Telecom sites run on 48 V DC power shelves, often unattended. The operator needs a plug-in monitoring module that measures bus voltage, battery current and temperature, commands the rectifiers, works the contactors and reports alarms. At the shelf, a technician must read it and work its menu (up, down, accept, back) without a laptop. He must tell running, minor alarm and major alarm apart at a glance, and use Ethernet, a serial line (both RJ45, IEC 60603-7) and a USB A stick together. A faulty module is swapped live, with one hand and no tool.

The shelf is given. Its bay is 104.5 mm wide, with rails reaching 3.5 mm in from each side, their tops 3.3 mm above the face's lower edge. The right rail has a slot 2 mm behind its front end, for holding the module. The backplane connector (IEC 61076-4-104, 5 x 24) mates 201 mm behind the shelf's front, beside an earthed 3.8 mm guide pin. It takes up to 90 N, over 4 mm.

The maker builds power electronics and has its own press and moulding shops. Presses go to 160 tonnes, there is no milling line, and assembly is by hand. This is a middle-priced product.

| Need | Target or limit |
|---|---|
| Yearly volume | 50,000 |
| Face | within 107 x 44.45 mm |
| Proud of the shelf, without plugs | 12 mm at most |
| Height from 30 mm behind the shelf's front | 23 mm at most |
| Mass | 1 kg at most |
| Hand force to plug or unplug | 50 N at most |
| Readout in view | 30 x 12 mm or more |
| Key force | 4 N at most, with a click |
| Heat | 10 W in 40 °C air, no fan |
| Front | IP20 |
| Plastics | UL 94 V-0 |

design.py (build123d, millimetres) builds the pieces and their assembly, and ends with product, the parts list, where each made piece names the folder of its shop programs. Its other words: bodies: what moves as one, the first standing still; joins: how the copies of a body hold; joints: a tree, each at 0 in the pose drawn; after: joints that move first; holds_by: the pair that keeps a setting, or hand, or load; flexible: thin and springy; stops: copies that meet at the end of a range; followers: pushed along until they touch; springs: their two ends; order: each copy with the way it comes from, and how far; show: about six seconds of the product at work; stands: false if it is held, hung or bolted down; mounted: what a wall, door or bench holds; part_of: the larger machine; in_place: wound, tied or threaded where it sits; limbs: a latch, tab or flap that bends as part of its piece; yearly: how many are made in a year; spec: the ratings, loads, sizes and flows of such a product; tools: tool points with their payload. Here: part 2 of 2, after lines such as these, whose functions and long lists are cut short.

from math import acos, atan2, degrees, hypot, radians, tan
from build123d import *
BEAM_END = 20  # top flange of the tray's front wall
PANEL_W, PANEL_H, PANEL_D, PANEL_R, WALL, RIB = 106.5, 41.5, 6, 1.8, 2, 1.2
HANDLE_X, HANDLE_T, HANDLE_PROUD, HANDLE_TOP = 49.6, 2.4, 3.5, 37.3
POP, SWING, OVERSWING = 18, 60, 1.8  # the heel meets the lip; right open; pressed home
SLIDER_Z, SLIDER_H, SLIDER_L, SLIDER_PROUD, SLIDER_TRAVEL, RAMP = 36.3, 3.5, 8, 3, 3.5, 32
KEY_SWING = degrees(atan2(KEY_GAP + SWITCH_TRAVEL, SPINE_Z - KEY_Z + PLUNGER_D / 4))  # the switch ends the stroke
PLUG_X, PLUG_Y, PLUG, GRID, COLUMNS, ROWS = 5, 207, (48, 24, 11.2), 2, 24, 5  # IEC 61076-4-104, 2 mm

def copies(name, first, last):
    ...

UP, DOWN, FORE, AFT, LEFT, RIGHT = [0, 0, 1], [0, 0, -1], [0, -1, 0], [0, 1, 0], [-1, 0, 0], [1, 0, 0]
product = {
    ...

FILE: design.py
    "order": [
        {"put": ["Tray-1"]},
        {"put": ["Pivot bracket-1"], "from": LEFT, "travel": 10},
        {"put": copies("Standoff", 1, 6), "from": DOWN, "travel": 10},
        {"put": copies("Standoff", 7, 9), "from": FORE, "travel": 10},
        {"put": ["Insulator-1"], "path": [[0, 0, 10], [0, 5, 0], [0, 0, 35]]},
        {"group": "lever", "steps": [{"put": ["Handle-1"]}, {"put": ["Handle spring-1"], "from": LEFT, "travel": 10}]},
        {"put": ["@lever"], "from": FORE, "travel": 20},
        {"put": ["Pivot pin-1"], "from": RIGHT, "travel": 8},
        {"group": "display", "steps": [
            {"put": ["Display board-1"]},
            {"put": ["Ribbon socket-2"], "from": AFT, "travel": 10},
            *[{"put": [f"Key switch-{i}", f"Switch plunger-{i}"], "from": FORE, "travel": 10} for i in range(1, 5)],
            {"put": ["LCD-1"], "from": FORE, "travel": 15}]},
        {"put": ["@display"], "path": [[0, BEAM_END, 0], [0, 0, 45]]},
        {"put": copies("Washer", 7, 9), "from": AFT, "travel": 15},
        {"put": copies("Board screw", 7, 9), "from": AFT, "travel": 15},
        {"group": "main", "steps": [
            {"put": ["Main board-1"]},
            {"put": ["Ribbon socket-1", "USB socket-1", "Backplane connector-1", "Guide socket-1"], "from": UP, "travel": 15},
            {"put": ["RJ45 jack-1", "Jack shield-1", *copies("Yellow lens", 1, 2), *copies("Green lens", 1, 2)], "from": UP, "travel": 15}]},
        {"put": ["@main"], "path": [[0, 7.2, 0], [0, 0, 1.5], [0, 15, 0], [0, 0, 45]]},
        {"put": copies("Washer", 1, 6), "from": UP, "travel": 45},
        {"put": copies("Board screw", 1, 6), "from": UP, "travel": 45},
        {"put": ["Ribbon cable-1"], "in_place": "threaded"},  # bent by hand and latched in its two sockets, both open from above and behind
        {"group": "panel", "steps": [
            {"put": ["Front panel-1"]},
            {"put": ["Window-1"], "from": FORE, "travel": 10},
            {"put": ["Key strip-1"], "from": AFT, "travel": 25},
            {"put": [*copies("Light pipe", 1, 3), "Lock slider-1"], "from": AFT, "travel": 25},
            {"put": ["Slider spring-1"], "from": AFT, "travel": 20}]},
        {"put": ["@panel"], "from": FORE, "travel": 25},  # it lies face down in a nest, and the case is lowered onto it
        {"put": ["Cover-1"], "from": UP, "travel": 40},
        {"put": copies("Case screw", 1, 2), "from": UP, "travel": 10},
        {"put": copies("Case screw", 3, 5), "from": LEFT, "travel": 10},
        {"put": copies("Case screw", 6, 8), "from": RIGHT, "travel": 10},
    ],
    "show": [
        {"light": True, "seconds": 0.6},
        *[{"move": {f"key {i}": to}, "seconds": 0.2} for i in range(1, 5) for to in (KEY_SWING, 0)],
        {"move": {"lock": SLIDER_TRAVEL}, "seconds": 0.7},
        {"move": {"handle": POP}, "seconds": 0.3},
        {"move": {"handle": SWING}, "seconds": 1.1},
        {"move": {"handle": 0}, "seconds": 1.3},
        {"move": {"lock": 0}, "seconds": 0.5},
    ],
    "stands": False, "mounted": ["Tray-1"], "part_of": "48 V rectifier shelf",
    "spec": {
        "size": [PANEL_W, PLUG_Y + HANDLE_PROUD, PANEL_H], "volts": 48, "watts": 10, "ip": 20,
        "mates": [["RJ45 jack-1", "RJ45 jack"]],
        "swap": {"pull": FORE, "grip": "Handle-1", "release": "lock", "tools": False},
        "loads": [{"joint": "handle", "newtons": 50}],
    },
}
